Hi, one of the big blind manufacturers wants a smart chain motor under its own label: a small drive that goes on the wall at the foot of a roller blind's bead-chain loop and pulls the chain, so people can keep the blind they have. It comes with a small radio remote. They want Matter over Wi-Fi, up, set and down keys on the drive, and open, pause, close and preset on the remote. They'll take 50,000 sets a year and reopen the price every year. Aim for €16 ex works with the remote, without the USB supply, and leave us something to give away later.

It needs 0.5 N m at the chain wheel and should move 2 m of chain in under a minute, 2 minutes in any 20. The chain has 4.5 mm beads at 6 mm pitch; other chains will follow, so the fitter must be able to swap the wheel by hand. The blind has to stay put with the power off, and the drive must still know where it is afterwards. Someone will yank it: 100 N upward on chain or body mustn't break it or pull it off the wall. Once it's up, the fitter needs at least 8 mm of height to tension the chain. Power is a 5 V, 2 A USB-C supply, 10 W in all; leave 13 x 7 mm for the plug's body. It's for dry rooms, bedrooms too, so keep it quiet. Stay within 210 mm tall, 48 wide and 42 out from the wall, and 250 g for the set. The remote should fit in 90 x 42 x 15 mm, and its battery must only come out with a tool.

We're a plastics moulder with a small metal and electronics corner. Our moulds open straight, with side slides if need be, but can't unscrew a part, and assembly is by hand at a bench.

## Design

I start at the chain. Sixteen pockets at 6 mm pitch make a wheel with a 30.6 mm pitch circle. One turn moves 96 mm, and 0.5 N m becomes 0.5 / 0.0153 = 33 N of pull. Two metres take 20.8 turns, so anything above 21 rpm meets the minute; I aim for 24. The yank is the harder case: 100 N on one strand is 100 x 0.0153 = 1.53 N m, three times the rated torque, and with the power off it arrives at a train that must not turn.

**Holding a blind without a brake**

An all-spur train would waste little, but the blind would drive it backwards, so it needs a brake, and a brake costs money in every set. A single-start worm on the motor holds by friction instead. I give up efficiency for that. Greased, at a friction of 0.08, the thread's 20-degree flanks have a friction angle of 4.87 degrees. At module 0.5 a worm of 6 mm pitch diameter would have a lead angle of 4.78, too close to hold a blind. At module 0.4 the lead is 1.259 mm and the angle 3.82 degrees. The worm then passes about 44% and, by my estimate, the whole train 37%; more teeth on its wheel make up for the waste.

The worm drives 45 teeth, then 11 drive 26, and 11 drive 28: 45 x 26/11 x 28/11 = 271:1. At 0.5 N m the motor must give 0.5 / 271 / 0.37 = 5.0 mN m. A brushed 370 motor wound for 7 mN m at 6,600 rpm on 5 V does that at the lowest price. If friction rises to 0.12 it needs 6.4, so the grease matters.

The can is 24.4 mm across and 30.8 long. Pointing out of the wall, with its shaft ends, it would take 14 + 30.8 + 6.9 = 51.7 mm against the 42 allowed. So it lies along the body below the gears, and the worm turns the drive through the right angle. That sets the depth: 5 mm of back wall and mounting channel, 0.6 of gap, the can, 2 of gap and 2 of front wall make 34 mm.

**Teeth that survive a yank**

The last mesh carries 0.5 / 0.014 = 36 N over 5.4 mm of face at module 1. With form factors of about 0.35 and 0.28, that is 19 MPa in the acetal pinion's roots and 24 in the glass-filled nylon output gear. A 100 N yank makes it 58 and 73. Acetal yields at about 65 MPa and the glass-filled nylon, damp, breaks near 100, so a steady pull passes, in acetal not by much; a jerk adds to it, so doing without a slip clutch stays open. Moulded gears serve the price. Each mesh pairs unlike materials: brass on PA6, PA6 on acetal, acetal on PA6-GF30. The 11-tooth pinions are shifted by 0.3 module, which removes most of their undercut.

The worm wheel's teeth are helical, and our moulds can't turn a part out. I mould the wheel with a plain rim and hob the teeth afterwards; its straight pinion comes out of the mould finished. The worm is turned from brass, with bearing seat, bore and thread in one chucking.

The worm's thrust is about 0.097 N m / 9.02 mm = 11 N, and it reverses with direction. A 4 x 7 x 2.5 ball bearing on the worm's hub takes it, with the outer ring shut in between gear case and lid, so the motor's own bearings see no thrust. Case and lid are PA6-GF30. They also shut in the two 2.5 mm gear pins and keep the grease in.

The output shaft is 303 stainless, 5.94 mm across, in two oil-filled bronze bushes with centres 18.2 mm apart. The chain pulls 6.4 mm beyond the front one, which therefore carries 33 x 24.6 / 18.2 = 45 N, or 1.9 MPa on its 6 x 4 mm. At 100 N the shaft bends to 640 N mm / 20.6 mm³ = 31 MPa there. The wheel's two flats, 4 mm apart, are weaker: 1,530 / (0.23 x 5.9 x 4²) = 70 MPa in torsion.

**Keeping the chain in its pockets**

The chain runs under the wheel and leaves upward on both sides. With the chamber open it should lay straight in, so the parts that guide it sit on the cover: a cheek beside each strand, and two 1 mm stripper blades in the wheel's 1.8 mm cord slot to lift the beads out. The cover slides up off its rails after 20 mm, past a sprung detent. The wheel is two identical acetal halves welded together, so the pockets need no slides. It sits on two flats, held by small crush ribs, and should pull off by hand for another chain.

**Tension and the wall**

Slotted screw holes through the body would be cheaper, but the fitter would have to hold the tension while tightening, and only clamping would resist a yank. I use an acetal bracket on two wall screws. The body slides down it in a channel with six lips, and a sprung pawl drops into a rack at 2 mm pitch over 10 mm. Pushing down clicks; pulling up locks. The pawl engages by 1 mm over 12 mm of width, so 100 N presses at 8.3 MPa, and because the pull acts in front of the tongue's middle it bends the pawl further in. A tab below the body frees it. A child could press it too, or pull off cover and wheel, and be strangled in the slack chain; so two lock screws come in the box, both driven once the chain is taut and before the supply is plugged in. An M5 x 6 set screw goes through the tab until it rests on the wall, and the tab can't be pressed any more; its thread is tapped at the bench. Its 3.5 mm end puts a push of 50 N on the wall at 5.2 MPa, which has to be tested on plasterboard; if it sinks in, the screw needs a wider foot. A countersunk 2.2 x 6.5 screw holds the cover to a boss on the front shell. The model has the holes for both but leaves the screws out, since with them in neither body nor cover could move.

**Shells, boards and wiring**

At 50,000 a year moulded ABS shells are the plain choice. They part 23 mm from the back, through the middle of the USB-C socket, so each half forms its side of the port without a slide. The core forms rails and lips through windows. Rubber pads hold the motor can at back and front so that it doesn't rattle against the shells.

The main board lies behind the keys with the Wi-Fi module, the remote's receiver and the motor bridge. The bridge chops the motor at 1.57 A and the logic takes 0.38 A, so the total is 1.95 A. A small board behind the motor reads a six-pole magnet ring with two Hall latches. The model has both boards with their sockets, switches and antenna, but not yet the other electronics. Travel limits are stored counts; there are no end stops. The main board's top edge passes only 0.8 mm from the Hall board's face, so the parts on that face must stay behind the main board. One six-wire lead joins the two, and no cable crosses a moving joint.

The remote has a CR2025 cell, one board and four keys moulded as a single strip. Two screws hold its back, and a rib there keeps the cell in its clip.

**Assembly and service**

The gearmotor is built first in the open case: rear bush, motor with worm and bearing, Hall board, then the magnet hub, pressed on with an anvil behind the worm so the ball bearing takes none of the force. Gears, grease and lid follow. Keys, main board and gearmotor go into the front shell from behind, then the lead, the rear shell and four screws. The wheel and cover go on last, and with the two lock screws they are all that comes off to change the chain.

**Check against the brief**

- Torque, 0.5 N m: to be tested with aged grease. It takes 5.0 of 7 mN m.
- 2 m in a minute: to be tested. By estimate the motor turns at 6,500 rpm under this load, which makes 24 rpm and 52 s; behind a long supply cable it turns at 5,850, which makes 21.6 rpm and 58 s. If friction also rises to 0.12, the extra 1.4 mN m slows it by about 700 rpm more, to 19 rpm and 66 s, which would miss the minute. Before release the ratio and the motor's winding have to be worked out again for that case.
- 2 minutes in 20: to be tested. The worm mesh sheds about 1.9 W.
- Holding without power: to be tested. On the thread's 20-degree flanks, the friction angle at 0.08 is 4.87 degrees against a lead angle of 3.82, and the worm holds down to a friction of tan 3.82 x cos 20 = 0.063. The rest of the train helps, but vibration could make it creep, and the stored count would then be wrong. If it does, the worm needs a smaller lead angle or the motor a brake.
- Keys: met, three on the drive and four on the remote.
- Matter over Wi-Fi, and position after a power cut: to be tested; both depend on firmware still to be written.
- 100 N: to be tested. The weak spots are the acetal roots at 58 MPa and the worm wheel's PA6 pinion, whose roots bear 58 N / (4.9 x 0.8 x 0.35) = 42 MPa, close to yield once the nylon is damp. The same wheel's finer teeth at the worm bear 28 N / (4.5 x 0.4 x 0.4) = 39 MPa, and more while only the middle of their face touches. The chain wheel's bore is also pressed hard at the edges of its flats. Before release the worm wheel needs wider teeth or a stronger material, or the train a slip clutch, and the bore's pressure has to be worked out. At the wall, the chain's pull 31.6 mm out draws on the lower screw with about 100 x 31.6 / 48 = 66 N, which its plug has to bear in the test.
- Wheel swap by hand: to be tested. At fitting it needs no tool, since the cover's lock is driven afterwards; for a later swap both lock screws must come out first, since the body has to go up to slacken the chain. The grip of the crush ribs has to be tried. Whether a tool is allowed for later swaps has to be asked of the buyer.
- Tensioning: met, 10 mm against 8.
- Supply: at the rated load the motor draws about 1.1 A and the logic 0.38. In a stall the limit of 1.95 A leaves only 0.05 A for tolerances: to be tested, once those of comparator and shunt are summed and the limit lowered if they come to more. Plug room: met, 13 x 7 mm.
- Quiet: to be tested.
- Size: met, 174 mm tall at the lowest notch and 184 at the highest, 43 wide, 37.3 from the wall over the grip ribs, against 210, 48 and 42.
- Mass: met by estimate, 203 g of 250.
- Remote: met, 79 x 36.6 x 13 mm within 90 x 42 x 15. Battery behind two screws: met.
- Dry rooms: met; there are no seals, so not for bathrooms.
- €16: not costed. Parts, moulds and bench time have to be priced at 50,000 sets a year, and with them what can be given away later. The brushed motor, the moulded gears and doing without brake and clutch serve it.

design.py (build123d, millimetres) builds the pieces and their assembly, and ends with product, the parts list, where each made piece names the folder of its shop programs. Its other words: bodies: what moves as one, the first standing still; joins: how the copies of a body hold; joints: a tree, each at 0 in the pose drawn; after: joints that move first; holds_by: the pair that keeps a setting, or hand, or load; stops: copies that meet at the end of a range; couples: gears, screws, belts and cables; followers: pushed along until they touch; cables: drawn only; order: each copy with the way it comes from, and how far; show: about six seconds of the product at work; stands: false if it is held, hung or bolted down; mounted: what a wall, door or bench holds; comes_out: pulls right out; hosted: borne by the machine named in part_of; part_of: the larger machine; limbs: a latch, tab or flap that bends as part of its piece; carries: the load of its use; yearly: how many are made in a year; spec: the ratings, loads, sizes and flows of such a product; aside: pushed off its place meanwhile; drives: what moves each axis; tools: tool points with their payload. Part 1 of 2:

FILE: design.py
"""Smart roller blind chain motor with its wall bracket and radio remote.

The drive's pieces share one frame: the origin lies on the sprocket's axis in the back face,
x runs to the right, y up the body and z out of the wall.
"""
from functools import cache
from math import acos, asin, atan, cos, degrees, pi, radians, sin, tan

from build123d import *


# ---------------------------------------------------------------- body
LENGTH, WIDTH = 166, 43
DEPTH = 34
HEAD_R = WIDTH / 2
FOOT_Y, FOOT_R, CORNER_R = HEAD_R - LENGTH, 53, 4.5
WALL, DRAFT, RIB_DRAFT = 2, 1, 0.6
PLAY = 0.1
PARTING = 23  # where the shells meet
DECK = PARTING + WALL  # floor of the chain chamber
CEILING = DEPTH - WALL
RIM, RIM_CHAMFER = 0.5, 0.4  # the rear shell stands out round the front shell
FRONT_DRAFT, FRONT_EDGE_R = 3, 1.6
REAR_EDGE_R, INSIDE_R = 2.5, 0.5
REBATE, LIP_H, LIP_PLAY, LEAD_IN = 1.2, 1.5, 0.15, 0.3

# Thread-forming screws 2.2 and their bosses
SCREW_D, SCREW_HEAD_D, SCREW_HEAD_H = 2.2, 4.2, 1.8
PILOT_D, CLEAR_D, BOSS_D, WEB = 1.75, 2.5, 4.6, 1.2
LONG_SCREW, SHORT_SCREW, STUB_SCREW = 9.5, 6.5, 4.5
POST_X, POST_D, POST_BORE = 16.5, 7.4, 4.9
POSTS = [(-12, 15), (-133, 21)]  # y, and the height at which post and boss meet

# ---------------------------------------------------------------- cover
COVER_LENGTH, COVER_WALL = 60.8, 1.8
JOINT_Y = HEAD_R - COVER_LENGTH
COVER_UNDER, COVER_FOOT = DEPTH - COVER_WALL, DECK + 0.05
SKIRT_X, SKIRT_TOP_Y, SKIRT_FOOT_Y = 18.7, -22.7, -25
LEG_W, LEG_YS, TOP_LEG_X0, TOP_LEG_X1 = 2.2, (1, -8.4), 7.4, 9.6
NICK_R, NICK_Z = 20, 31  # a nick in the cover's edge over each leg
GRIP_COUNT, GRIP_PITCH, GRIP_Y, GRIP_L, GRIP_W, RELIEF = 8, 2.08, -22.95, 33.8, 0.9, 0.3
MARK_W, MARK_BASE_Y, MARK_TIP_Y = 6.8, -18.1, -15
COVER_TRAVEL = 58
# Rails, head hook and detent on the deck; the runners are under the lips before the cover meets the nub
RAIL_L, RAIL_X, RAIL_NECK_X, RAIL_LIP_X, RAIL_UNDER, RAIL_TOP = 20, 14.6, 16.9, 18.4, 27.35, 29.4
RUNNER_L, RUNNER_X, RUNNER_TOP, RAIL_ENTRY = 14, 17.1, RAIL_UNDER - LIP_PLAY, 0.8
LUG_W, LUG_Y, LUG_NECK_Y, LUG_LIP_Y = 7, 17.4, 18.7, 20.3
WINDOW_LAP = 0.4  # the core's steel passes a lip by so much
DETENT_W, DETENT_L, DETENT_T, DETENT_ANGLE = 12, 16, 1.5, 4.1
NUB_Y, NUB_W, NUB_L, NUB_H, NUB_SLOPE = JOINT_Y + 14, 6, 3.6, 1.1, 55
# A countersunk screw 2.2 x 6.5 locks the cover to a boss beside the detent once the chain is taut
LOCK_X, LOCK_Y, LOCK_HEAD_D, LOCK_TOP = -10.5, GRIP_Y - 5.5 * GRIP_PITCH, 4.4, COVER_UNDER - 0.05
# The cover guides the chain: a cheek beside each strand keeps the beads in their pockets, and two
# stripper blades in the sprocket's cord slot lift them out
CHEEK_X, CHEEK_T, SILL_R = 18.1, 1.4, 17.6
STRIPPER_R, STRIPPER_X, STRIPPER_TIP_Y, STRIPPER_T = 12, 12.6, 1.5, 1

# ---------------------------------------------------------------- keys and indicator
PANEL_Y, PANEL_W, PANEL_L, PANEL_R = -105.5, 14.8, 39.4, 1.7
PANEL_DEPTH, PANEL_SLOPE = 0.6, 25
KEY_PITCH, KEY_W, KEY_R, SET_KEY_H, KEY_GAP = 12.4, 9.7, 0.9, 4.8, 0.2
KEY_YS = [PANEL_Y + KEY_PITCH, PANEL_Y, PANEL_Y - KEY_PITCH]
ARROW = [(0, 3.4), (-3.6, -2.9), (0, -1.8), (3.6, -2.9)]
LED_Y, LED_HOLE = -84.7, 1
# Key caps on spring arms from a common spine
KEY_WALL, KEY_EDGE_R = 1.1, 0.3  # the caps lie flush with the face
ARM_W, ARM_T, ARM_ROOT_X, SPINE_W, SPINE_T, STEM_D = 3, 1, -12.4, 2, 1.6, 2.2
EYE_X, KEY_PIVOT_X, KEY_ANGLE = -12.2, -10, 1.4
PEG_D, PEG_HOLE, KEY_PEG_L, EYE_D = 2, 2.15, 4, 4.2
KEY_PEGS = [(EYE_X, PANEL_Y + side * KEY_PITCH / 2) for side in (1, -1)]
PIPE_D, PIPE_GRIP, PIPE_L, PIPE_BOSS_D = 2.4, 2.8, 5, 4.4
SWITCH_W, SWITCH_BODY_H, SWITCH_H, SWITCH_TRAVEL, PLUNGER_D = 5.2, 1.1, 1.5, 0.25, 2

# ---------------------------------------------------------------- wall mount
TAB_W, TAB_R, TAB_END = 14.8, 4, FOOT_Y - 8
AXIS_HEIGHT = -TAB_END  # the tab's end is the lowest point
TAB_RIBS = [(-147.9, 12.6), (-149.5, 12), (-151.1, 10)]  # y, length
TAB_LOCK_Y, TAB_LOCK_D = -148.4, 4.2  # tapped M5 at the bench, for the set screw that locks the tab against the wall
# Channel, lips and rack in the back, and the bracket in them
WALL_Z = -3
CHANNEL_W, CHANNEL_DEPTH, CHANNEL_END = 24, 3, -50.5
OVERTRAVEL = 0.5  # past the last notch, so that the pawl drops in and comes out
HUMP = CHANNEL_DEPTH + WALL
HOOK_YS, HOOK_L, HOOK_W, HOOK_T = (-66, -98, -122), 10, 2, 1.4
NOTCH_PITCH, MOUNT_UP, MOUNT_OFF, RACK_DEPTH = 2, 10, 80, 1.1
BRACKET_TOP, BRACKET_FOOT, BRACKET_WEB = CHANNEL_END - OVERTRAVEL, -136, 1.7
BRACKET_W, FLANGE_W = CHANNEL_W - 2 * HOOK_W - 0.6, CHANNEL_W - 0.5
FLANGE_UNDER, FLANGE_TOP = HOOK_T + LIP_PLAY, CHANNEL_DEPTH - LIP_PLAY
TONGUE_W, TONGUE_ROOT, TONGUE_T, TONGUE_TOP = 12, -110, 2.6, 2.6  # 5 to 6 N on the tab free the pawl
TAB_START, TAB_T, TAB_ANGLE = -138, 2, 3.6
PAWL_Y, PAWL_TOP = -132, CHANNEL_DEPTH + 1
WALL_SCREW_YS, WALL_SCREW_D, WALL_SCREW_L, WALL_HEAD_D, WALL_BOSS_D, WALL_HEAD_Z = (-61, -99), 3.5, 25, 7, 9.6, 0.2
LABEL_Y, LABEL_W, LABEL_L, LABEL_DEPTH = -28, 22, 26, 0.2

# ---------------------------------------------------------------- gear train, 271:1
# Unlike materials meet in each mesh: brass on PA6, PA6 on acetal, acetal on PA6-GF30.
# At 0.5 N m the acetal teeth's roots bear 19 MPa and the glass-filled ones 24; a hand's pull of 100 N makes that 58 and 73, short of yield.
PRESSURE_ANGLE, SHIFT, BACKLASH, ROOT_FILLET = 20, 0.3, 0.08, 0.35  # the fillet is in modules
OUT_MODULE, OUT_TEETH, OUT_PINION = 1, 28, 11
MID_MODULE, MID_TEETH, MID_PINION = 0.8, 26, 11
WORM_MODULE, WHEEL_TEETH, WORM_PITCH_D, WORM_L, WHEEL_BACKLASH = 0.4, 45, 6, 8, 0.04
LEAD_ANGLE = 3.82  # well under the greased thread's friction angle of 4.87, so that the worm holds the blind
WORM_LEAD = round(pi * WORM_MODULE / cos(radians(LEAD_ANGLE)), 3)
WORM_D, WORM_ROOT_D, WORM_GROOVE = WORM_PITCH_D + 2 * WORM_MODULE, WORM_PITCH_D - 2.5 * WORM_MODULE, 0.28
WHEEL_R = WHEEL_TEETH * WORM_LEAD / (2 * pi)
MID_BEARING, WHEEL_BEARING = -87, -69  # directions from the sprocket to the second gear, and on to the worm wheel
MID_AT = Vector(OUT_MODULE * (OUT_TEETH + OUT_PINION) / 2, 0).rotate(Axis.Z, MID_BEARING)
WHEEL_AT = MID_AT + Vector(MID_MODULE * (MID_TEETH + MID_PINION) / 2, 0).rotate(Axis.Z, WHEEL_BEARING)
MOTOR_X, MOTOR_Y, MOTOR_Z = WHEEL_AT.X - WHEEL_R - WORM_PITCH_D / 2, -48, 17.8
OUT_Z, OUT_FACE, OUT_HUB_D, OUT_RIM_D = 3.9, 5.4, 10, 19.4
MID_Z, MID_FACE, MID_HUB_D, MID_RIM_D, MID_RECESS = 9.8, 4.9, 5.4, 13.8, 2.6
WHEEL_FACE, WHEEL_RIM_D, WHEEL_WEB = 4.5, 13, 2.3
WHEEL_Z, WHEEL_FOOT = MOTOR_Z - WHEEL_FACE / 2, MID_Z - 0.2
PIN_D, PIN_L, PIN_BORE, PIN_BOSS_D, MID_PIN_Z, WHEEL_PIN_Z, MID_BOSS_TOP = 2.5, 16, 2.65, 5, 2.9, 5.6, 5
PIN_SEAT = PIN_D + 0.04  # each pin is shut in between its seats in case and lid
END_PLAY = 0.2  # at each end of a gear
TIGHT, BUSH_TIGHT = 0.04, 0.08  # interference of plugs and magnet hub, and of the bushes

# The worm's hub runs in an MR74 ball bearing, 4 x 7 x 2.5, whose outer ring is shut in between case and lid.
# It takes the thrust of 11 N either way, and the rotor floats in its can. Places count from the motor's face
BALL_BORE, BALL_D, BALL_L, BALL_AT, BALL_INNER_D, BALL_OUTER_BORE = 4, 7, 2.5, 3, 4.9, 6
BALL_TIGHT, BALL_PLAY = 0.005, 0.04
HUB_AT, NECK_D, WORM_AT, WORM_BORE_L, WORM_DRILL, REAM_SHORT = 2.4, 4.6, 10.3, 11.6, 1.8, 0.5
SADDLE_W, SADDLE_END, SADDLE_THROAT = 10.4, 6.9, 5.6

# Output shaft: 6 mm, 4 across its two flats, in two 6 x 9 x 4 bushes; the gear is moulded onto its knurl and groove
SHAFT_D, SHAFT_PLAY, SHAFT_FLAT, SHAFT_FOOT, SHAFT_TOP = 6, 0.03, 4, 2.3, 31.7
KEY_GROOVE_D, KEY_GROOVE_Z, KEY_GROOVE_W, KNURL_Z, KNURL_L = 5, 7.9, 1.6, 10.5, 6
BUSH_D, BUSH_L, BUSH_BOSS_D, BUSH_LIP, BUSH_LIP_D = 9, 4, 12, 0.8, 7
REAR_BUSH_Z, FRONT_BUSH_Z = WALL, DECK - BUSH_LIP - BUSH_L
WASHER_D, WASHER_T = 10, 0.5
OUT_RECESS_Z = REAR_BUSH_Z + BUSH_L + WASHER_T + END_PLAY
OUT_HUB_TOP = FRONT_BUSH_Z - END_PLAY - WASHER_T

# Sprocket for 4.5 mm beads at 6 mm pitch; the kit's wheels for other chains share its bore
POCKETS, POCKET_CIRCLE, POCKET_R, POCKET_FLARE = 16, 30.6, 2.4, 22
SPROCKET_D, SPROCKET_HALF, SPROCKET_Z = 34, 3.3, 28.6
CORD_SLOT, CORD_ROOT_D, SCALLOP_D = 1.8, 23.2, 4.2
SPROCKET_HUB_D, SPROCKET_RIM_D, SPROCKET_WEB = 10, 20, 1.9
SPROCKET_PEG_R, SPROCKET_PEG_D, SPROCKET_PEG_H = 8.2, PEG_D + 0.08, 1.8
CRUSH_W, CRUSH_L, CRUSH_TIGHT = 0.4, 0.8, 0.08  # two crush ribs in the bore grip the shaft; fingers pull the wheel off

# Gear case and lid
CASE_WALL, CASE_TOP, ROOF = 1.5, 15, 21.7
CASE_FLOOR, LID_TOP = WALL + CASE_WALL, CASE_TOP + CASE_WALL
OUT_ROOM_D, MID_ROOM_D, WHEEL_ROOM_D = 30.2, 22.8, 20
PLATE_X0, PLATE_X1, PLATE_T, PLATE_TOP = -18, 7.9, 2, 21.5
WORM_ROOM = (-9.9, 6.4, MOTOR_Y + PLATE_T + 0.04, -28.9)  # x0, x1, y0, y1
EAR_D, EAR_REACH = 4.8, 4
LID_SCREWS = [(-12.9, -19, 0), (-13.9, -33, 0), (14.8, -22.4, 170), (16.3, -42.9, 135)]  # x, y, way to the wall
TOWER_D = 16
DOWEL_AT, DOWEL_D = (10.5, -31.5), 2.5
STAY_X, STAY_T, STAY_FOOT, STAY_BOSS_L = 11, 2, 9, 7.5  # the stay to which the Hall board is screwed

# 370 can motor: two M3 holes 17 apart, 2 mm shaft
CAN_D, CAN_L, CAN_WALL, CAN_END = 24.4, 30.8, 2.6, 2.5
MOTOR_BOSS_D, MOTOR_BOSS_H, MOTOR_HOLES, MOTOR_SCREW_D, MOTOR_SCREW_L = 6.4, 1.4, 17, 3, 5
AXLE_D, AXLE_FRONT, AXLE_REAR, ROTOR_FLOAT = 2, HUB_AT + WORM_BORE_L, 6.9, 0.3  # worm and magnet hub bottom on the shaft's ends
KNURL_RISE, AXLE_KNURL_AT, AXLE_KNURL_L = 0.03, 7, 6  # of the motor's shaft, clear of the bearing's seat
TAG_R, TAG_W, TAG_T, TAG_L, TAG_HOLE = 9, 1.8, 0.4, 3.6, 2.1
MAGNET_D, MAGNET_T, MAGNET_GAP = 12, 2.5, 2
MAGNET_HUB_D, MAGNET_HUB_L, MAGNET_GROOVE_D, MAGNET_GROOVE_W = 5, 3.5, 4, 1
PAD_W, PAD_L, PAD_T, PAD_R, PAD_SQUEEZE = 12, 20, 1, 1.5, 0.2
PAD_Y = MOTOR_Y - CAN_L / 2
REAR_PAD_Z = MOTOR_Z - CAN_D / 2 + PAD_SQUEEZE - PAD_T
FRONT_PAD_Z = MOTOR_Z + CAN_D / 2 - PAD_SQUEEZE

# ---------------------------------------------------------------- boards
BOARD_T, BOARD_Z = 1.2, 25.8  # the main board's front face
BOARD_W, BOARD_TOP, BOARD_SHOULDER, BOARD_NECK_W, BOARD_HEEL, BOARD_TOE_W, BOARD_FOOT = 34, -82, -129.5, 25, -139.2, 13, -141.2
BOARD_R, BOARD_HOLE = 1, 2.4
BOARD_SCREWS = [(13.5, -85.5), (-13.5, -85.5), (0, -129.5)]
BOARD_PEGS, BOARD_PEG_D, BOARD_PEG_HOLE, BOARD_POST_D = [(9, -136.5), (-9, -136.5)], 1.5, 1.65, 2.8
HALL_T, HALL_GAP, HALL_HOLE, HALL_ARM_X, HALL_ARM_Y = 1, MOTOR_BOSS_H, 3.2, 23.2, 1
HALL_Y = MOTOR_Y - CAN_L - HALL_GAP
# Helical antenna of the receiver, at the end of the board farthest from the motor
ANTENNA_AT, ANTENNA_D, ANTENNA_L, ANTENNA_WIRE, ANTENNA_LIFT, ANTENNA_HOLE = (-13.2, -124.4), 5, 16, 0.8, 1.5, 1
# JST PH, six ways at 2 mm
WAYS, WAY_PITCH, WAY_HOLE, WAY_PIN, WAY_PIN_L = 6, 2, 0.75, 0.45, 3.2
SOCKET_L, SOCKET_W, SOCKET_H, SOCKET_OFF, SOCKET_WALL, PLUG_TOP = 13.9, 4.5, 6, -0.55, 0.5, 8
LEAD_X, HALL_SOCKET_Z, MAIN_SOCKET_Y, WIRE_D = 9.5, 8.8, -99.3, 1.2
LOOP_Y, LOOP_Z, LOOP_R, LEAD_BEND_R = -109, 11, 4.5, 4  # the lead's slack
# USB-C receptacle: mouth 8.34 x 2.56, with 13 x 7 free for the plug's body
USB_W, USB_H, USB_L, USB_MOUTH_W, USB_MOUTH_H, USB_Y = 8.94, 3.2, 6.8, 8.34, 2.56, -142.4
USB_PLUG_W, USB_PLUG_H, USB_PLUG_R, USB_WALL_W, USB_WALL_Y = 13, 7, 2.5, 16, -141.35

# ---------------------------------------------------------------- remote, in a frame of its own
REMOTE_AT, REMOTE_L, REMOTE_W = (62.5, -103.2), 79, 36.6
REMOTE_KEY_W, REMOTE_KEY_H, REMOTE_KEY_PITCH, REMOTE_LED_Y, REMOTE_KEY_CHAMFER = 15.7, 9.1, 14.3, 28.7, 0.15
REMOTE_KEY_YS = [(1.5 - k) * REMOTE_KEY_PITCH for k in range(4)]
REMOTE_FRONT_R = 4.5
# Its depth and inside
REMOTE_T, REMOTE_PARTING, REMOTE_DRAFT, REMOTE_BACK_R, REMOTE_INSIDE_R = 13, 8.4, 2, 3.5, 1.5
REMOTE_CEILING = REMOTE_T - WALL
REMOTE_BOARD_Z, REMOTE_BOARD_T, REMOTE_BOARD_L, REMOTE_BOARD_W, REMOTE_BOARD_R = 6.6, 1, 64, 31, 10
REMOTE_BOARD_TOP = REMOTE_BOARD_Z + REMOTE_BOARD_T
REMOTE_PEG_Y, REMOTE_PEG_FOOT, REMOTE_BOSS_X = 11, 4.6, 12.6
REMOTE_PEGS = [(EYE_X, end * REMOTE_PEG_Y) for end in (1, -1)]
REMOTE_BOARD_SCREWS = [(REMOTE_BOSS_X, end * REMOTE_PEG_Y) for end in (1, -1)]
# Two screws hold the back, so that the cell comes out only with a tool
REMOTE_SCREW_Y, REMOTE_SEAT_Z, REMOTE_POST_Z = 34.8, 3, 4.6
REMOTE_REBATE, REMOTE_LIP_H = 0.9, 1.2
CELL_D, CELL_T = 20, 2.5  # CR2025
CELL_STOP_L, CELL_STOP_GAP = 10, 0.5  # a rib in the back keeps the cell in its clip when the remote falls
RETAINER_W, RETAINER_L, RETAINER_H, RETAINER_T, RETAINER_FOOT, RETAINER_PRESS = 21.3, 15.8, 4.1, 0.25, 0.9, 0.2

CUT = Mode.SUBTRACT
UPWARD = (Align.CENTER, Align.CENTER, Align.MIN)
DOWNWARD = (Align.CENTER, Align.CENTER, Align.MAX)


# ================================================================ outlines and drafted features
def plan(inset=0.0):
    """The body's outline, drawn in by inset."""
    r, foot_r = HEAD_R - inset, FOOT_R - inset
    corner_y = FOOT_Y + FOOT_R - (foot_r**2 - r**2) ** 0.5
    with BuildSketch() as outline:
        with BuildLine():
            ThreePointArc((r, 0), (0, r), (-r, 0))
            Line((-r, 0), (-r, corner_y))
            ThreePointArc((-r, corner_y), (0, FOOT_Y + inset), (r, corner_y))
            Line((r, corner_y), (r, 0))
        make_face()
        fillet(outline.vertices().group_by(Axis.Y)[0], CORNER_R - inset)
    return outline.sketch


def span(x0, x1, y0, y1, r=0.0):
    """A rectangle between its edges, with corners of radius r."""
    with BuildSketch() as outline:
        with Locations(((x0 + x1) / 2, (y0 + y1) / 2)):
            Rectangle(abs(x1 - x0), abs(y1 - y0))
        if r:
            fillet(outline.vertices(), r)
    return outline.sketch


def oblong(w, h, r=0.0, at=(0, 0)):
    """A rectangle about its middle; round-ended where r is half its narrow side."""
    if r < min(w, h) / 2:
        return span(at[0] - w / 2, at[0] + w / 2, at[1] - h / 2, at[1] + h / 2, r)
    with BuildSketch() as outline:
        with Locations(at):
            SlotOverall(max(w, h), min(w, h), rotation=90 * (h > w))
    return outline.sketch


def drafted(outline, z0, z1, angle=DRAFT):
    """The outline extruded from z0 to z1, narrowing by the draft angle on its way."""
    way = 1 if z1 > z0 else -1
    with BuildPart() as feature:
        extrude(outline.moved(Pos(0, 0, z0)), amount=abs(z1 - z0), dir=(0, 0, way))
        if angle:
            draft([f for f in feature.faces() if abs(f.normal_at().Z) < 0.5], Plane((0, 0, z0), z_dir=(0, 0, way)), angle)
    return feature.part


def peg(d, z0, z1, angle=0.0):
    """A round boss or core pin, d across at z0 and narrowing toward z1."""
    base = Plane((0, 0, z0), x_dir=(1, 0, 0), z_dir=(0, 0, 1 if z1 > z0 else -1))
    height = abs(z1 - z0)
    if angle:
        return Solid.make_cone(d / 2, d / 2 - height * tan(radians(angle)), height, base)
    return Solid.make_cylinder(d / 2, height, base)


def mouth(d, z, way):
    """The lead-in of a hole of diameter d that starts at z and runs that way."""
    return peg(d + 2 * LEAD_IN, z, z + way * LEAD_IN, 45)


def wedge(x0, x1, y, z, dy, dz):
    """A prism along x with its square corner at (y, z): a lead-in."""
    with BuildPart() as feature:
        with BuildSketch(Plane.YZ.offset(x0)):
            Polygon((y, z), (y + dy, z), (y, z + dz), align=None)
        extrude(amount=x1 - x0, dir=(1, 0, 0))
    return feature.part


def rim_at(part, z):
    """The outer edges of the flat face at height z."""
    flats = [f for f in part.faces().filter_by(Plane.XY) if abs(f.center().Z - z) < 1e-4]
    return max(flats, key=lambda f: f.area).outer_wire().edges()


def tub(outline, z0, z1, angle, radius):
    """A drafted body whose far edge is rounded."""
    with BuildPart() as feature:
        add(drafted(outline, z0, z1, angle))
        fillet(rim_at(feature, z1), radius)
    return feature.part


def usb_port():
    """The recess for the plug's body and the opening for the receptacle, across the parting."""
    with BuildPart() as port:
        with BuildSketch(Plane((0, USB_Y + PLAY, PARTING), x_dir=(1, 0, 0), z_dir=(0, -1, 0))):
            RectangleRounded(USB_PLUG_W, USB_PLUG_H, USB_PLUG_R)
        extrude(amount=2 * WALL)
        with BuildSketch(Plane((0, USB_Y + PLAY, PARTING), x_dir=(1, 0, 0), z_dir=(0, 1, 0))):
            RectangleRounded(USB_W + 3 * PLAY, USB_H + 3 * PLAY, USB_H / 2 - 2 * PLAY)
        extrude(amount=WALL)
    return port.part


def gear_outline(module, teeth, shift=0.0, helix=0.0, backlash=BACKLASH):
    """Involute teeth with rounded roots, one of them centred on +x."""
    involute = lambda angle: tan(angle) - angle
    pressure = atan(tan(radians(PRESSURE_ANGLE)) / cos(radians(helix)))
    pitch = module * teeth / 2 / cos(radians(helix))
    base, tip, root = pitch * cos(pressure), pitch + module * (1 + shift), pitch - module * (1.25 - shift)
    half = (pi / 2 + 2 * shift * tan(radians(PRESSURE_ANGLE))) / teeth - backlash / (2 * pitch) + involute(pressure)
    # the fillet touches the root circle, and the involute or the radial line under it
    rho = ROOT_FILLET * module
    centre = root + rho
    undercut = centre**2 - rho**2 < base**2
    if undercut:
        start, toe = (centre**2 - rho**2) ** 0.5, half + asin(rho / centre)
    else:
        start, toe = (base**2 + ((centre**2 - base**2) ** 0.5 - rho) ** 2) ** 0.5, half + rho / base - involute(acos(base / centre))
    low = max(base, start)
    flank = [(r, half - involute(acos(base / r))) for r in (low + (tip - low) * k / 4 for k in range(5))]
    polar = lambda r, angle: (r * cos(angle), r * sin(angle))
    step, foot, crest = 2 * pi / teeth, flank[0][1], flank[-1][1]
    with BuildLine() as tooth:
        for side in (-1, 1):
            Spline([polar(r, side * angle) for r, angle in flank])
            if undercut:
                Line(polar(start, side * foot), polar(base, side * foot))
            RadiusArc(polar(start, side * foot), polar(root, side * toe), side * rho)
        ThreePointArc(polar(tip, -crest), polar(tip, 0), polar(tip, crest))
        ThreePointArc(polar(root, toe), polar(root, step / 2), polar(root, step - toe))
    return Face(Wire([edge.rotate(Axis.Z, 360 * k / teeth) for k in range(teeth) for edge in tooth.edges()]))


# ================================================================ housing
@cache
def front_skin():
    """The outside that the front shell and the cover share."""
    return tub(plan(RIM), PARTING, DEPTH, FRONT_DRAFT, FRONT_EDGE_R)


def key_outlines(grow=0.0):
    """Up, set and down key, each about its own middle."""
    square = oblong(KEY_W + 2 * grow, KEY_W + 2 * grow, KEY_R + grow)
    return [square, oblong(KEY_W + 2 * grow, SET_KEY_H + 2 * grow, SET_KEY_H), square]


def deck_windows():
    """Openings under the lips of rails and hook, with their lead-ins, and under the detent: the core forms them through the deck."""
    def under_lip(x0, x1, y0, y1):
        window = drafted(span(x0, x1, y0, y1 + WINDOW_LAP), PARTING, RAIL_UNDER)
        slope = drafted(span(x0, x1, y0, y1 + WINDOW_LAP), PARTING, RAIL_TOP) & wedge(x0, x1, y1 + WINDOW_LAP, RAIL_UNDER, -RAIL_ENTRY - WINDOW_LAP, RAIL_ENTRY + WINDOW_LAP)
        return window + slope

    rails = [under_lip(side * RAIL_NECK_X, side * (RAIL_LIP_X + WINDOW_LAP), JOINT_Y - WINDOW_LAP, JOINT_Y + RAIL_L) for side in (1, -1)]
    hook = [under_lip(-LUG_W / 2 - WINDOW_LAP, LUG_W / 2 + WINDOW_LAP, LUG_NECK_Y, LUG_LIP_Y), drafted(span(-LUG_W / 2 - WINDOW_LAP, LUG_W / 2 + WINDOW_LAP, LUG_LIP_Y - WEB, HEAD_R + 1), PARTING, DECK)]
    half = DETENT_W / 2 + WINDOW_LAP
    return [*rails, *hook, drafted(span(-half, half, JOINT_Y - WINDOW_LAP, JOINT_Y + DETENT_L + WINDOW_LAP), PARTING, CEILING - DETENT_T)]


def nub(grow=0.0):
    """The detent's ridge, and with grow its seat in the cover."""
    return drafted(oblong(NUB_W + 2 * grow, NUB_L + 2 * grow, at=(0, NUB_Y)), CEILING, CEILING + NUB_H + grow / 2, NUB_SLOPE)


def make_front_shell():
    with BuildPart() as shell:
        add(front_skin())
        # the step down to the deck, and the room for motor and board
        add(drafted(span(-WIDTH, WIDTH, JOINT_Y, WIDTH), DECK, DEPTH + 1, -DRAFT), mode=CUT)
        with BuildSketch(mode=Mode.PRIVATE) as room:
            add(plan(RIM + WALL))
            add(span(-WIDTH, WIDTH, JOINT_Y - WALL, WIDTH), mode=CUT)
        add(tub(room.sketch, PARTING, CEILING, FRONT_DRAFT, INSIDE_R), mode=CUT)
        # locating lip, broken at the supply socket and at the hook
        with BuildPart(mode=Mode.ADD) as lip:
            add(drafted(plan(REBATE + LIP_PLAY), PARTING, PARTING - LIP_H, 0))
            chamfer(rim_at(lip, PARTING - LIP_H), LEAD_IN)
            add(drafted(plan(RIM + WALL), PARTING, PARTING - LIP_H, 0), mode=CUT)
            add(drafted(oblong(USB_WALL_W + 2 * LEAD_IN, 4 * WALL, at=(0, FOOT_Y)), PARTING, PARTING - LIP_H, 0), mode=CUT)
            add(drafted(oblong(LUG_W + WALL, 4 * WALL, at=(0, HEAD_R)), PARTING, PARTING - LIP_H, 0), mode=CUT)
        add(drafted(span(-USB_WALL_W / 2, USB_WALL_W / 2, USB_WALL_Y + PLAY, USB_Y), CEILING + PLAY, PARTING, RIB_DRAFT))
        add(usb_port(), mode=CUT)
        # key panel and indicator
        add(drafted(oblong(PANEL_W, PANEL_L, PANEL_R, (0, PANEL_Y)), DEPTH, DEPTH - PANEL_DEPTH, PANEL_SLOPE), mode=CUT)
        for outline, y in zip(key_outlines(KEY_GAP), KEY_YS):
            with Locations((0, y)):
                add(drafted(outline, CEILING, DEPTH, 0), mode=CUT)
        with Locations((0, LED_Y)):
            add(peg(PIPE_BOSS_D, CEILING, CEILING - PIPE_GRIP))
            add([peg(PIPE_D, CEILING - PIPE_GRIP, CEILING), peg(LED_HOLE, CEILING, DEPTH)], mode=CUT)
        # pegs for the key strip, which the main board holds down
        with Locations(*KEY_PEGS):
            add([peg(PEG_D, CEILING, CEILING - KEY_PEG_L), peg(PEG_D, CEILING - KEY_PEG_L, CEILING - KEY_PEG_L - LEAD_IN, 45)])
        # bosses and pegs for the main board
        with Locations(*BOARD_SCREWS):
            add(peg(BOSS_D, CEILING, BOARD_Z, RIB_DRAFT))
            add([peg(PILOT_D, BOARD_Z, CEILING + INSIDE_R, RIB_DRAFT), mouth(PILOT_D, BOARD_Z, 1)], mode=CUT)
        with Locations(*BOARD_PEGS):
            add([peg(BOARD_POST_D, CEILING, BOARD_Z, RIB_DRAFT), peg(BOARD_PEG_D, BOARD_Z, BOARD_Z - BOARD_T), peg(BOARD_PEG_D, BOARD_Z - BOARD_T, BOARD_Z - BOARD_T - LEAD_IN, 45)])
        # bosses for the shell screws, joined to the side walls
        for (y, z), root in zip(POSTS, (PARTING, CEILING)):
            for side in (1, -1):
                add(drafted(span(side * POST_X, side * (HEAD_R - WALL), y - BOSS_D / 2 + LEAD_IN, y + BOSS_D / 2 - LEAD_IN), root + PLAY, PARTING - LIP_H, RIB_DRAFT))
                with Locations((side * POST_X, y)):
                    add(peg(BOSS_D, root, z, RIB_DRAFT))
                    add([peg(PILOT_D, z, root + INSIDE_R, RIB_DRAFT), mouth(PILOT_D, z, 1)], mode=CUT)
        # ribs under the motor's pad
        with Locations((MOTOR_X, PAD_Y)):
            with GridLocations(PAD_W / 3, 0, 3, 1):
                add(drafted(oblong(WEB, PAD_L), CEILING, FRONT_PAD_Z + PAD_T))
        # the deck: seats for the gearmotor, rails, hook and detent
        add([peg(BUSH_BOSS_D + 2 * PLAY, PARTING, DECK), mouth(BUSH_BOSS_D + 2 * PLAY, PARTING, 1)], mode=CUT)
        with Locations(DOWEL_AT):
            add([peg(DOWEL_D + 2 * PLAY, PARTING, DECK), mouth(DOWEL_D + 2 * PLAY, PARTING, 1)], mode=CUT)
        for side in (1, -1):
            add(drafted(span(side * RAIL_X, side * RAIL_LIP_X, JOINT_Y - WALL / 2, JOINT_Y + RAIL_L), DECK, RAIL_TOP))
        add(drafted(span(-LUG_W / 2, LUG_W / 2, LUG_Y, LUG_LIP_Y), DECK, RAIL_TOP))
        add(deck_windows(), mode=CUT)
        add(drafted(span(-DETENT_W / 2, DETENT_W / 2, JOINT_Y - WALL / 2, JOINT_Y + DETENT_L), CEILING - DETENT_T, CEILING, 0))
        add(nub())
        # boss for the cover's lock screw, joined to the step
        add(drafted(span(LOCK_X - WEB / 2, LOCK_X + WEB / 2, JOINT_Y - WALL / 2, LOCK_Y), DECK, LOCK_TOP, RIB_DRAFT))
        with Locations((LOCK_X, LOCK_Y)):
            add(peg(BOSS_D, DECK, LOCK_TOP, RIB_DRAFT))
            add([peg(PILOT_D, LOCK_TOP, DECK + INSIDE_R, RIB_DRAFT), mouth(PILOT_D, LOCK_TOP, -1)], mode=CUT)
    return shell.part


def hook_windows():
    """Openings over the channel's lips, through which the core forms them."""
    return [
        drafted(span(side * (CHANNEL_W / 2 - HOOK_W - WINDOW_LAP), side * (CHANNEL_W / 2 + PLAY), y - HOOK_L / 2 - WINDOW_LAP, y + HOOK_L / 2 + WINDOW_LAP), HUMP, HOOK_T)
        for side in (1, -1)
        for y in HOOK_YS
    ]


def saw_tooth(y, top, width, play=0.0):
    """A ratchet tooth over the channel's floor: square toward the foot at y, a ramp toward the head."""
    with BuildPart() as tooth:
        with BuildSketch(Plane.YZ):
            Polygon((y, TONGUE_TOP), (y + NOTCH_PITCH - WINDOW_LAP + play, TONGUE_TOP), (y + LEAD_IN + play, top), (y, top), align=None)
        extrude(amount=width / 2, both=True)
    return tooth.part


def make_rear_shell():
    with BuildPart() as shell:
        add(tub(plan(), PARTING, 0, DRAFT, REAR_EDGE_R))
        chamfer(rim_at(shell, PARTING), RIM_CHAMFER)
        # the room inside, less the hump over the channel, the wall round the socket and the screw posts
        with BuildPart(mode=CUT):
            add(tub(plan(WALL), PARTING, WALL, DRAFT, INSIDE_R))
            add(drafted(span(-CHANNEL_W / 2 - WALL, CHANNEL_W / 2 + WALL, FOOT_Y, CHANNEL_END + WALL), WALL, HUMP), mode=CUT)
            add(drafted(plan(REBATE), PARTING, PARTING - LIP_H - 2 * PLAY, 0))
            add(drafted(span(-USB_WALL_W / 2, USB_WALL_W / 2, FOOT_Y, USB_WALL_Y + 2 * PLAY), WALL, PARTING, RIB_DRAFT), mode=CUT)
            for y, z in POSTS:
                for side in (1, -1):
                    add(drafted(oblong(2 * POST_D, POST_D, POST_D, (side * (POST_X + POST_D / 2), y)), WALL, z, RIB_DRAFT), mode=CUT)
        for y, z in POSTS:
            with Locations((POST_X, y), (-POST_X, y)):
                add([peg(POST_BORE, 0, z - WALL, RIB_DRAFT), peg(CLEAR_D, z - WALL, z)], mode=CUT)
        add(usb_port(), mode=CUT)
        # channel for the bracket, with six lips and the rack
        add(drafted(span(-CHANNEL_W / 2, CHANNEL_W / 2, FOOT_Y - WALL, CHANNEL_END), 0, CHANNEL_DEPTH, 0), mode=CUT)
        for side in (1, -1):
            for y in HOOK_YS:
                add(drafted(oblong(2 * HOOK_W, HOOK_L, HOOK_W / 2, (side * CHANNEL_W / 2, y)), 0, HOOK_T, 0))
        add(hook_windows(), mode=CUT)
        for notch in range(0, MOUNT_UP + 1, NOTCH_PITCH):
            add(saw_tooth(PAWL_Y - notch, CHANNEL_DEPTH + RACK_DEPTH, TONGUE_W + 2 * WINDOW_LAP, LIP_PLAY), mode=CUT)
        # seats for the gear case's rear boss, the motor's pad and the rating label
        add([peg(BUSH_BOSS_D + 2 * PLAY, WALL, WALL - BUSH_LIP), mouth(BUSH_BOSS_D + 2 * PLAY, WALL, -1)], mode=CUT)
        add(drafted(oblong(PAD_W + 2 * LEAD_IN, PAD_L + 2 * LEAD_IN, PAD_R, (MOTOR_X, PAD_Y)), HUMP, REAR_PAD_Z, 0), mode=CUT)
        add(drafted(oblong(LABEL_W, LABEL_L, PAD_R, (0, LABEL_Y)), 0, LABEL_DEPTH, 0), mode=CUT)
    return shell.part


def cover_end():
    """All that lies below the cover's joint."""
    return drafted(span(-WIDTH, WIDTH, FOOT_Y - WALL, JOINT_Y), DECK, DEPTH + 1, -RIB_DRAFT)


def head_outline(x0, x1, radius, y=0.0):
    """What lies between x0 and x1, above y and outside that radius round the sprocket."""
    with BuildSketch() as outline:
        add(span(x0, x1, y, HEAD_R))
        Circle(radius, mode=CUT)
    return outline.sketch


def cover_nicks():
    """Nicks in the cover's edge, one over each leg."""
    outlines = [head_outline(side * TOP_LEG_X0, side * TOP_LEG_X1, NICK_R) for side in (1, -1)]
    outlines += [span(side * NICK_R, side * WIDTH, y - LEG_W / 2, y + LEG_W / 2) for side in (1, -1) for y in LEG_YS]
    return [drafted(outline, NICK_Z, DEPTH, 0) for outline in outlines]


def make_cover():
    blade_top = SPROCKET_Z + STRIPPER_T / 2
    with BuildPart() as cover:
        # face plate, two skirts and six legs, all trimmed to the skin
        add(drafted(span(-WIDTH, WIDTH, JOINT_Y - WALL, WIDTH), COVER_UNDER, DEPTH, 0))
        lean = (COVER_UNDER - COVER_FOOT) * tan(radians(FRONT_DRAFT))
        for side in (1, -1):
            with BuildSketch(Plane.XY.offset(COVER_UNDER)):
                add(span(side * SKIRT_X, side * WIDTH, JOINT_Y - WALL, SKIRT_TOP_Y))
            with BuildSketch(Plane.XY.offset(COVER_FOOT)):
                add(span(side * (SKIRT_X + lean), side * WIDTH, JOINT_Y - WALL, SKIRT_FOOT_Y))
            loft(ruled=True)
            # the runner under the rail's lip, with its lead-in from above and from the side
            with BuildPart(mode=Mode.ADD):
                with BuildSketch(Plane.XY.offset(COVER_FOOT)):
                    Polygon(*[(side * x, JOINT_Y + y) for x, y in ((RUNNER_X, RUNNER_L), (RUNNER_X, RAIL_ENTRY), (RUNNER_X + RAIL_ENTRY / 2, 0), (WIDTH, 0), (WIDTH, RUNNER_L))], align=None)
                extrude(amount=RUNNER_TOP - COVER_FOOT, dir=(0, 0, 1))
                add(wedge(0, side * WIDTH, JOINT_Y, RUNNER_TOP, RAIL_ENTRY, -RAIL_ENTRY), mode=CUT)
            # side legs, and the cheek between them
            for y in LEG_YS:
                add(drafted(span(side * SKIRT_X, side * WIDTH, y - LEG_W / 2, y + LEG_W / 2), COVER_UNDER, COVER_FOOT, FRONT_DRAFT))
            add(drafted(span(side * CHEEK_X, side * (CHEEK_X + CHEEK_T), LEG_YS[1] - LEG_W / 2, LEG_YS[0] + LEG_W / 2), COVER_UNDER, COVER_FOOT, FRONT_DRAFT / 2))
            # top leg and stripper blade
            add(drafted(head_outline(side * TOP_LEG_X0, side * TOP_LEG_X1, SILL_R), COVER_UNDER, COVER_FOOT, 0))
            add(drafted(head_outline(side * TOP_LEG_X1, side * STRIPPER_X, SILL_R), blade_top, COVER_FOOT, 0))
            add(drafted(head_outline(side * TOP_LEG_X1, side * STRIPPER_X, STRIPPER_R, STRIPPER_TIP_Y), blade_top, blade_top - STRIPPER_T, 0))
        # the sill between the top legs runs under the deck's hook, and straddles it
        add(drafted(head_outline(-TOP_LEG_X0, TOP_LEG_X0, SILL_R), RUNNER_TOP, COVER_FOOT, 0))
        with BuildSketch(Plane.XY.offset(COVER_FOOT)):
            notch, back = LUG_W / 2 + LIP_PLAY, LUG_NECK_Y + LIP_PLAY
            Polygon((notch, back), (-notch, back), (-notch, back - RAIL_ENTRY), (-notch - WEB, back - WALL - RAIL_ENTRY), (notch + WEB, back - WALL - RAIL_ENTRY), (notch, back - RAIL_ENTRY), align=None)
        extrude(amount=RUNNER_TOP - COVER_FOOT, mode=CUT)
        add(front_skin(), mode=Mode.INTERSECT)
        add(cover_end(), mode=CUT)
        add([nub(PLAY), *cover_nicks()], mode=CUT)
        # grip ribs and the pointer
        with Locations(*[(0, GRIP_Y - k * GRIP_PITCH) for k in range(GRIP_COUNT)]):
            add(drafted(oblong(GRIP_L, GRIP_W, GRIP_W), DEPTH, DEPTH + RELIEF, PANEL_SLOPE))
        with BuildSketch(Plane.XY.offset(DEPTH)):
            Polygon((-MARK_W / 2, MARK_BASE_Y), (MARK_W / 2, MARK_BASE_Y), (0, MARK_TIP_Y), align=None)
        extrude(amount=RELIEF)
        # countersunk hole for the lock screw
        with Locations((LOCK_X, LOCK_Y)):
            add([peg(CLEAR_D, COVER_UNDER, DEPTH), peg(LOCK_HEAD_D, DEPTH, DEPTH - (LOCK_HEAD_D - CLEAR_D) / 2, 45), peg(LOCK_HEAD_D, DEPTH, DEPTH + RELIEF)], mode=CUT)
    return cover.part


def key_strip(outlines, ys, pegs, ceiling, top, board):
    """Hollow key caps with stems, each on a spring arm from a spine whose eyes stand between shell and board."""
    base = ceiling - SPINE_T
    with BuildPart() as strip:
        add(drafted(span(ARM_ROOT_X - SPINE_W, ARM_ROOT_X, ys[-1] - ARM_W / 2 - 1, ys[0] + ARM_W / 2 + 1, INSIDE_R), base, ceiling, 0))
        for outline, y in zip(outlines, ys):
            with BuildSketch(mode=Mode.PRIVATE) as hollow:
                add(outline)
                offset(amount=-KEY_WALL, kind=Kind.INTERSECTION)
            with Locations((0, y)):
                add(drafted(span(ARM_ROOT_X - SPINE_W / 2, 0, -ARM_W / 2, ARM_W / 2), base, base + ARM_T, 0))
                add(tub(outline, base, top, DRAFT, KEY_EDGE_R))
                add(drafted(hollow.sketch, base, top - SPINE_T), mode=CUT)
                add(peg(STEM_D, top - SPINE_T, board + SWITCH_H, DRAFT))
        with Locations(*pegs):
            add([peg(EYE_D, base, board, DRAFT), peg(EYE_D, base, ceiling)])
            add(peg(PEG_HOLE, board, ceiling), mode=CUT)
    return strip.part


def make_key_strip():
    with BuildPart() as strip:
        add(key_strip(key_outlines(), KEY_YS, KEY_PEGS, CEILING, DEPTH, BOARD_Z))
        with BuildSketch(Plane.XY.offset(DEPTH)):
            with Locations(Location((0, KEY_YS[0]), 0), Location((0, KEY_YS[2]), 180)):
                Polygon(*ARROW, align=None)
        extrude(amount=-RELIEF, mode=CUT)
    return strip.part


def make_light_pipe():
    """Its seat end lies at z = 0; the other end takes the light."""
    with BuildPart() as pipe:
        add([peg(PIPE_D - LIP_PLAY, 0, -PIPE_GRIP), peg(PIPE_D - LIP_PLAY, -PIPE_GRIP, -PIPE_L, FRONT_DRAFT)])
        chamfer(rim_at(pipe, 0), LEAD_IN)
    return pipe.part


def make_bracket():
    inner = BRACKET_W / 2 - BRACKET_WEB
    with BuildPart() as bracket:
        add(drafted(span(-BRACKET_W / 2, BRACKET_W / 2, BRACKET_FOOT, BRACKET_TOP), FLANGE_UNDER, WALL_Z))
        with BuildSketch(Plane.XY.offset(FLANGE_UNDER)) as flange:
            add(span(-FLANGE_W / 2, FLANGE_W / 2, BRACKET_FOOT, BRACKET_TOP))
            chamfer(flange.vertices().group_by(Axis.Y)[-1], BRACKET_WEB)
        extrude(amount=FLANGE_TOP - FLANGE_UNDER)
        # two pockets leave a flat back for the adhesive pad
        middle = sum(WALL_SCREW_YS) / 2
        for y0, y1 in ((TONGUE_ROOT + WALL, middle - WEB / 2), (middle + WEB / 2, BRACKET_TOP - BRACKET_WEB)):
            add(drafted(span(-inner, inner, y0, y1, BOARD_R), FLANGE_TOP, WALL_Z + WALL), mode=CUT)
        with Locations(*[(0, y) for y in WALL_SCREW_YS]):
            add(peg(WALL_BOSS_D, WALL_Z + WALL, WALL_HEAD_Z))
            add([peg(WALL_HEAD_D, WALL_HEAD_Z, WALL_HEAD_Z - (WALL_HEAD_D - WALL_SCREW_D) / 2, 45), peg(WALL_SCREW_D + 4 * PLAY, WALL_HEAD_Z, WALL_Z)], mode=CUT)
        # the spring tongue, its pawl and the release tab
        window = span(-inner, inner, BRACKET_FOOT - WALL, TONGUE_ROOT)
        add([drafted(window, FLANGE_UNDER, WALL_Z, -DRAFT), drafted(window, FLANGE_UNDER, FLANGE_TOP, 0)], mode=CUT)
        add(drafted(span(-TONGUE_W / 2, TONGUE_W / 2, TAB_START, TONGUE_ROOT + WALL / 2), TONGUE_TOP - TONGUE_T, TONGUE_TOP, 0))
        with BuildSketch(Plane.XY.offset(TONGUE_TOP)) as tab:
            add(span(-TAB_W / 2, TAB_W / 2, TAB_END, TAB_START))
            fillet(tab.vertices().group_by(Axis.Y)[0], TAB_R)
        extrude(amount=-TAB_T)
        add(saw_tooth(PAWL_Y + LIP_PLAY, PAWL_TOP, TONGUE_W))
        for y, length in TAB_RIBS:
            add(drafted(oblong(length, GRIP_W, GRIP_W, (0, y)), TONGUE_TOP, TONGUE_TOP + RELIEF, PANEL_SLOPE))
        with Locations((0, TAB_LOCK_Y)):
            add(peg(TAB_LOCK_D, TONGUE_TOP - TAB_T, TONGUE_TOP + RELIEF), mode=CUT)
    return bracket.part


# ================================================================ gearmotor
def gear_rooms(grow, z0, z1, hood=False):
    """The chambers of the three wheels and the worm; the hood spans only worm and worm wheel."""
    x0, x1, y0, y1 = WORM_ROOM
    wheels = [(WHEEL_AT, WHEEL_ROOM_D)] + ([] if hood else [(MID_AT, MID_ROOM_D), (Vector(), OUT_ROOM_D)])
    return [drafted(span(x0 - grow, x1 + grow, y0 - grow, y1 + grow), z0, z1), *(peg(d + 2 * grow, z0, z1, DRAFT).moved(Pos(at)) for at, d in wheels)]


def ears(z0, z1):
    """Lugs for the lid's screws."""
    ear = drafted(oblong(EAR_D + EAR_REACH, EAR_D, EAR_D, (EAR_REACH / 2, 0)), z0, z1)
    return [ear.moved(Location((x, y), way)) for x, y, way in LID_SCREWS]


def motor_screw_holes():
    return [peg(MOTOR_SCREW_D + 2 * PLAY, -PLAY, PLATE_T + PLAY).moved(MOTOR_PLACE * Pos(side * MOTOR_HOLES / 2, 0)) for side in (1, -1)]


def stay_hole():
    """The pilot hole for the Hall board's screw."""
    return peg(PILOT_D, 0, SHORT_SCREW, RIB_DRAFT).moved(STAY_PLACE) + mouth(PILOT_D, 0, 1).moved(STAY_PLACE)


def bearing_seat():
    """The outer ring's seat and the throat through its two flanges; the seat's mouth is eased at the split."""
    front, rear = BALL_AT + BALL_L + BALL_PLAY, BALL_AT - BALL_PLAY
    with BuildPart() as seat:
        add([peg(BALL_D + BALL_PLAY, rear, front), peg(SADDLE_THROAT, PLATE_T - PLAY, SADDLE_END + PLAY)])
        with Locations((0, 0, BALL_AT + BALL_L / 2)):
            for way in (1, -1):
                add(drafted(oblong(BALL_D + BALL_PLAY + 2 * LEAD_IN, front - rear + 2 * LEAD_IN), 0, way * LEAD_IN, 45).rotate(Axis.X, 90))
    return seat.part.moved(MOTOR_PLACE)


def saddle(z0, z1, start, grow=0.0):
    """The block round the worm's bearing."""
    return drafted(span(MOTOR_X - SADDLE_W / 2 - grow, MOTOR_X + SADDLE_W / 2 + grow, MOTOR_Y + start, MOTOR_Y + SADDLE_END + grow), z0, z1, RIB_DRAFT)

def make_gear_case():
    with BuildPart() as case:
        add([*gear_rooms(CASE_WALL, CASE_TOP, WALL), *ears(CASE_TOP, WALL)])
        # the motor's plate: its face is square to the worm, and the boss drops into its slot
        plate = span(PLATE_X0, PLATE_X1, MOTOR_Y - WALL, WORM_ROOM[2])
        add([drafted(plate, CASE_TOP, WALL, DRAFT), drafted(plate, CASE_TOP, PLATE_TOP, RIB_DRAFT)])
        add(drafted(span(-WIDTH, WIDTH, MOTOR_Y - 2 * WALL, MOTOR_Y), 0, PARTING, 0), mode=CUT)
        # the stay runs beside the motor to the Hall board
        add(drafted(span(STAY_X - STAY_T / 2, STAY_X + STAY_T / 2, HALL_Y + STAY_BOSS_L / 2, WHEEL_AT.Y), CASE_TOP, STAY_FOOT))
        add(peg(BOSS_D, 0, STAY_BOSS_L).moved(STAY_PLACE))
        add([*gear_rooms(0, CASE_TOP, CASE_FLOOR), *motor_screw_holes(), stay_hole()], mode=CUT)
        # the bearing's saddle, cored from behind
        add([saddle(CASE_FLOOR - PLAY, CASE_TOP, PLATE_T / 2, 2 * PLAY), saddle(CASE_TOP, MOTOR_Z, PLATE_T / 2)])
        hollow = span(MOTOR_X - SADDLE_W / 2 + CASE_WALL, MOTOR_X + SADDLE_W / 2 - CASE_WALL, MOTOR_Y + PLATE_T, MOTOR_Y + SADDLE_END - CASE_WALL)
        add([drafted(hollow, WALL, MOTOR_Z - BALL_D / 2 - CASE_WALL), bearing_seat()], mode=CUT)
        with BuildSketch(Plane((MOTOR_X, MOTOR_Y, MOTOR_Z), x_dir=(1, 0, 0), z_dir=(0, -1, 0))):
            seat = (MOTOR_BOSS_D + PLAY) / 2
            Circle(seat)
            Polygon((-seat, 0), (seat, 0), (seat + LEAD_IN, PLATE_TOP - MOTOR_Z), (-seat - LEAD_IN, PLATE_TOP - MOTOR_Z), align=None)
        extrude(amount=-WORM_ROOM[2] + MOTOR_Y, mode=CUT)
        # seat of the rear bush
        bush_top = REAR_BUSH_Z + BUSH_L
        add(peg(BUSH_BOSS_D, WALL - BUSH_LIP, bush_top, 0))
        add([peg(BUSH_D - BUSH_TIGHT, bush_top, REAR_BUSH_Z), mouth(BUSH_D - BUSH_TIGHT, bush_top, -1), peg(BUSH_LIP_D, REAR_BUSH_Z, 0)], mode=CUT)
        # seats of the gear pins
        for at, foot, top in ((MID_AT, MID_PIN_Z, MID_BOSS_TOP), (WHEEL_AT, WHEEL_PIN_Z, WHEEL_FOOT - END_PLAY)):
            with Locations(at):
                add(peg(PIN_BOSS_D, CASE_FLOOR, top, DRAFT))
                add([peg(PIN_SEAT, top, foot), mouth(PIN_SEAT, top, -1)], mode=CUT)
        with Locations(WHEEL_AT):
            add(peg(PIN_D, WALL, WHEEL_PIN_Z - WEB, DRAFT), mode=CUT)
        with Locations(*[at[:2] for at in LID_SCREWS]):
            add([peg(PILOT_D, CASE_TOP, CASE_FLOOR + CASE_WALL, RIB_DRAFT), mouth(PILOT_D, CASE_TOP, -1)], mode=CUT)
    return case.part


def make_gear_lid():
    with BuildPart() as lid:
        add([*gear_rooms(CASE_WALL, CASE_TOP, LID_TOP), *ears(CASE_TOP, LID_TOP)])
        # hood over worm and worm wheel, and tower for the front bush
        add([*gear_rooms(CASE_WALL, CASE_TOP, PARTING, hood=True), peg(TOWER_D, CASE_TOP, PARTING, DRAFT), peg(BUSH_BOSS_D, PARTING, DECK)])
        chamfer(rim_at(lid, DECK), LEAD_IN)
        with Locations(MID_AT):
            add(peg(PIN_BOSS_D, CASE_TOP, MID_PIN_Z + PIN_L + CASE_WALL, DRAFT))
        add([*gear_rooms(0, CASE_TOP, ROOF, hood=True), peg(TOWER_D - 2 * CASE_WALL, CASE_TOP, FRONT_BUSH_Z, DRAFT)], mode=CUT)
        # the hood's walls stop at the motor's plate, and its roof laps over it
        add(drafted(span(-WIDTH, WIDTH, MOTOR_Y - WALL, WORM_ROOM[2] + LEAD_IN), CASE_TOP, ROOF), mode=CUT)
        # the bearing's cap, which also shuts the grease in at the motor's end
        add(drafted(span(-WIDTH, MOTOR_X + SADDLE_W / 2 + 2 * PLAY, MOTOR_Y, MOTOR_Y + SADDLE_END + 2 * PLAY), CASE_TOP, MOTOR_Z + BALL_PLAY), mode=CUT)
        add(saddle(ROOF + PLAY, MOTOR_Z + BALL_PLAY, PLATE_T + PLAY))
        add(bearing_seat(), mode=CUT)
        add([peg(BUSH_D - BUSH_TIGHT, FRONT_BUSH_Z, FRONT_BUSH_Z + BUSH_L), mouth(BUSH_D - BUSH_TIGHT, FRONT_BUSH_Z, 1), peg(BUSH_LIP_D, FRONT_BUSH_Z, DECK)], mode=CUT)
        # seats of the gear pins
        wheel_top = WHEEL_Z + WHEEL_WEB + END_PLAY
        with Locations(WHEEL_AT):
            add(peg(PIN_BOSS_D, ROOF, wheel_top, DRAFT))
        for at, foot, end in ((MID_AT, CASE_TOP, MID_PIN_Z + PIN_L), (WHEEL_AT, wheel_top, WHEEL_PIN_Z + PIN_L)):
            with Locations(at):
                add([peg(PIN_SEAT, foot, end + 2 * END_PLAY), mouth(PIN_SEAT, foot, 1)], mode=CUT)
        with Locations(DOWEL_AT):
            add([peg(DOWEL_D, PARTING, DECK - 2 * LEAD_IN), peg(DOWEL_D, DECK - 2 * LEAD_IN, DECK - LEAD_IN, 45)])
        with Locations(*[at[:2] for at in LID_SCREWS]):
            add(peg(CLEAR_D - PLAY, CASE_TOP, LID_TOP), mode=CUT)
    return lid.part


def make_worm():
    """Single start, right-handed; its thread begins at z = 0. The motor's shaft bottoms in its bore, and the bearing on its neck."""
    flank = (WORM_D + 2 * PLAY - WORM_ROOT_D) / 2 * tan(radians(PRESSURE_ANGLE))
    end, shoulder, floor = HUB_AT - WORM_AT, BALL_AT + BALL_L - WORM_AT, AXLE_FRONT - WORM_AT
    with BuildPart(mode=Mode.PRIVATE) as groove:
        with BuildSketch(Plane.XZ):
            Polygon((WORM_ROOT_D / 2, -WORM_GROOVE / 2), (WORM_D / 2 + PLAY, -WORM_GROOVE / 2 - flank), (WORM_D / 2 + PLAY, WORM_GROOVE / 2 + flank), (WORM_ROOT_D / 2, WORM_GROOVE / 2), align=None)
        sweep(path=Edge.make_helix(WORM_LEAD, WORM_LEAD, WORM_PITCH_D / 2), is_frenet=True)
    with BuildPart() as worm:
        Cylinder(WORM_D / 2, WORM_L, rotation=(0, 0, 90), align=UPWARD)
        for turn in range(-1, int(WORM_L / WORM_LEAD) + 2):
            with Locations((0, 0, turn * WORM_LEAD)):
                add(groove.part, mode=CUT)
        add([peg(NECK_D, 0, shoulder), peg(BALL_BORE + BALL_TIGHT, shoulder, end + LEAD_IN), peg(BALL_BORE + BALL_TIGHT, end + LEAD_IN, end, 30)])
        add([peg(AXLE_D, end, floor - REAM_SHORT), peg(WORM_DRILL, end, floor), mouth(AXLE_D, end, 1)], mode=CUT)
    return worm.part


def make_worm_wheel(hobbed=True):
    """Helical wheel and first pinion in one."""
    # The helical teeth are hobbed, since the moulds here pull straight and can't turn them out
    twist = degrees(WHEEL_FACE / 2 * tan(radians(LEAD_ANGLE)) / WHEEL_R)
    with BuildPart() as wheel:
        if hobbed:
            teeth = gear_outline(WORM_MODULE, WHEEL_TEETH, helix=LEAD_ANGLE, backlash=WHEEL_BACKLASH).moved(Location((0, 0, WHEEL_Z), (0, 0, -twist)))
            add(Solid.extrude_linear_with_rotation(teeth, (0, 0, WHEEL_Z), (0, 0, WHEEL_FACE), 2 * twist))
        else:
            add(peg(2 * (WHEEL_R + WORM_MODULE) + PLAY / 2, WHEEL_Z, WHEEL_Z + WHEEL_FACE, RIB_DRAFT))
        add(drafted(gear_outline(MID_MODULE, MID_PINION, SHIFT), WHEEL_Z, WHEEL_FOOT, 0))
        add(peg(WHEEL_RIM_D, WHEEL_Z + WHEEL_FACE, WHEEL_Z + WHEEL_WEB, FRONT_DRAFT), mode=CUT)
        add([peg(PIN_BORE, WHEEL_FOOT, WHEEL_Z + WHEEL_FACE), mouth(PIN_BORE, WHEEL_FOOT, 1)], mode=CUT)
    return wheel.part


def make_second_gear():
    """Spur wheel and output pinion in one."""
    top, hub_foot = MID_Z + MID_FACE, MID_BOSS_TOP + END_PLAY
    with BuildPart() as gear:
        add(drafted(gear_outline(MID_MODULE, MID_TEETH, -SHIFT), MID_Z, top, 0))
        add(drafted(gear_outline(OUT_MODULE, OUT_PINION, SHIFT), MID_Z, OUT_Z, 0))
        add([peg(MID_RIM_D, top, top - MID_RECESS, FRONT_DRAFT), peg(PIN_BOSS_D + 2 * WINDOW_LAP, OUT_Z, hub_foot, FRONT_DRAFT)], mode=CUT)
        add(peg(MID_HUB_D, top - MID_RECESS, CASE_TOP - END_PLAY, FRONT_DRAFT))
        add([peg(PIN_BORE, hub_foot, CASE_TOP), mouth(PIN_BORE, hub_foot, 1)], mode=CUT)
    return gear.part
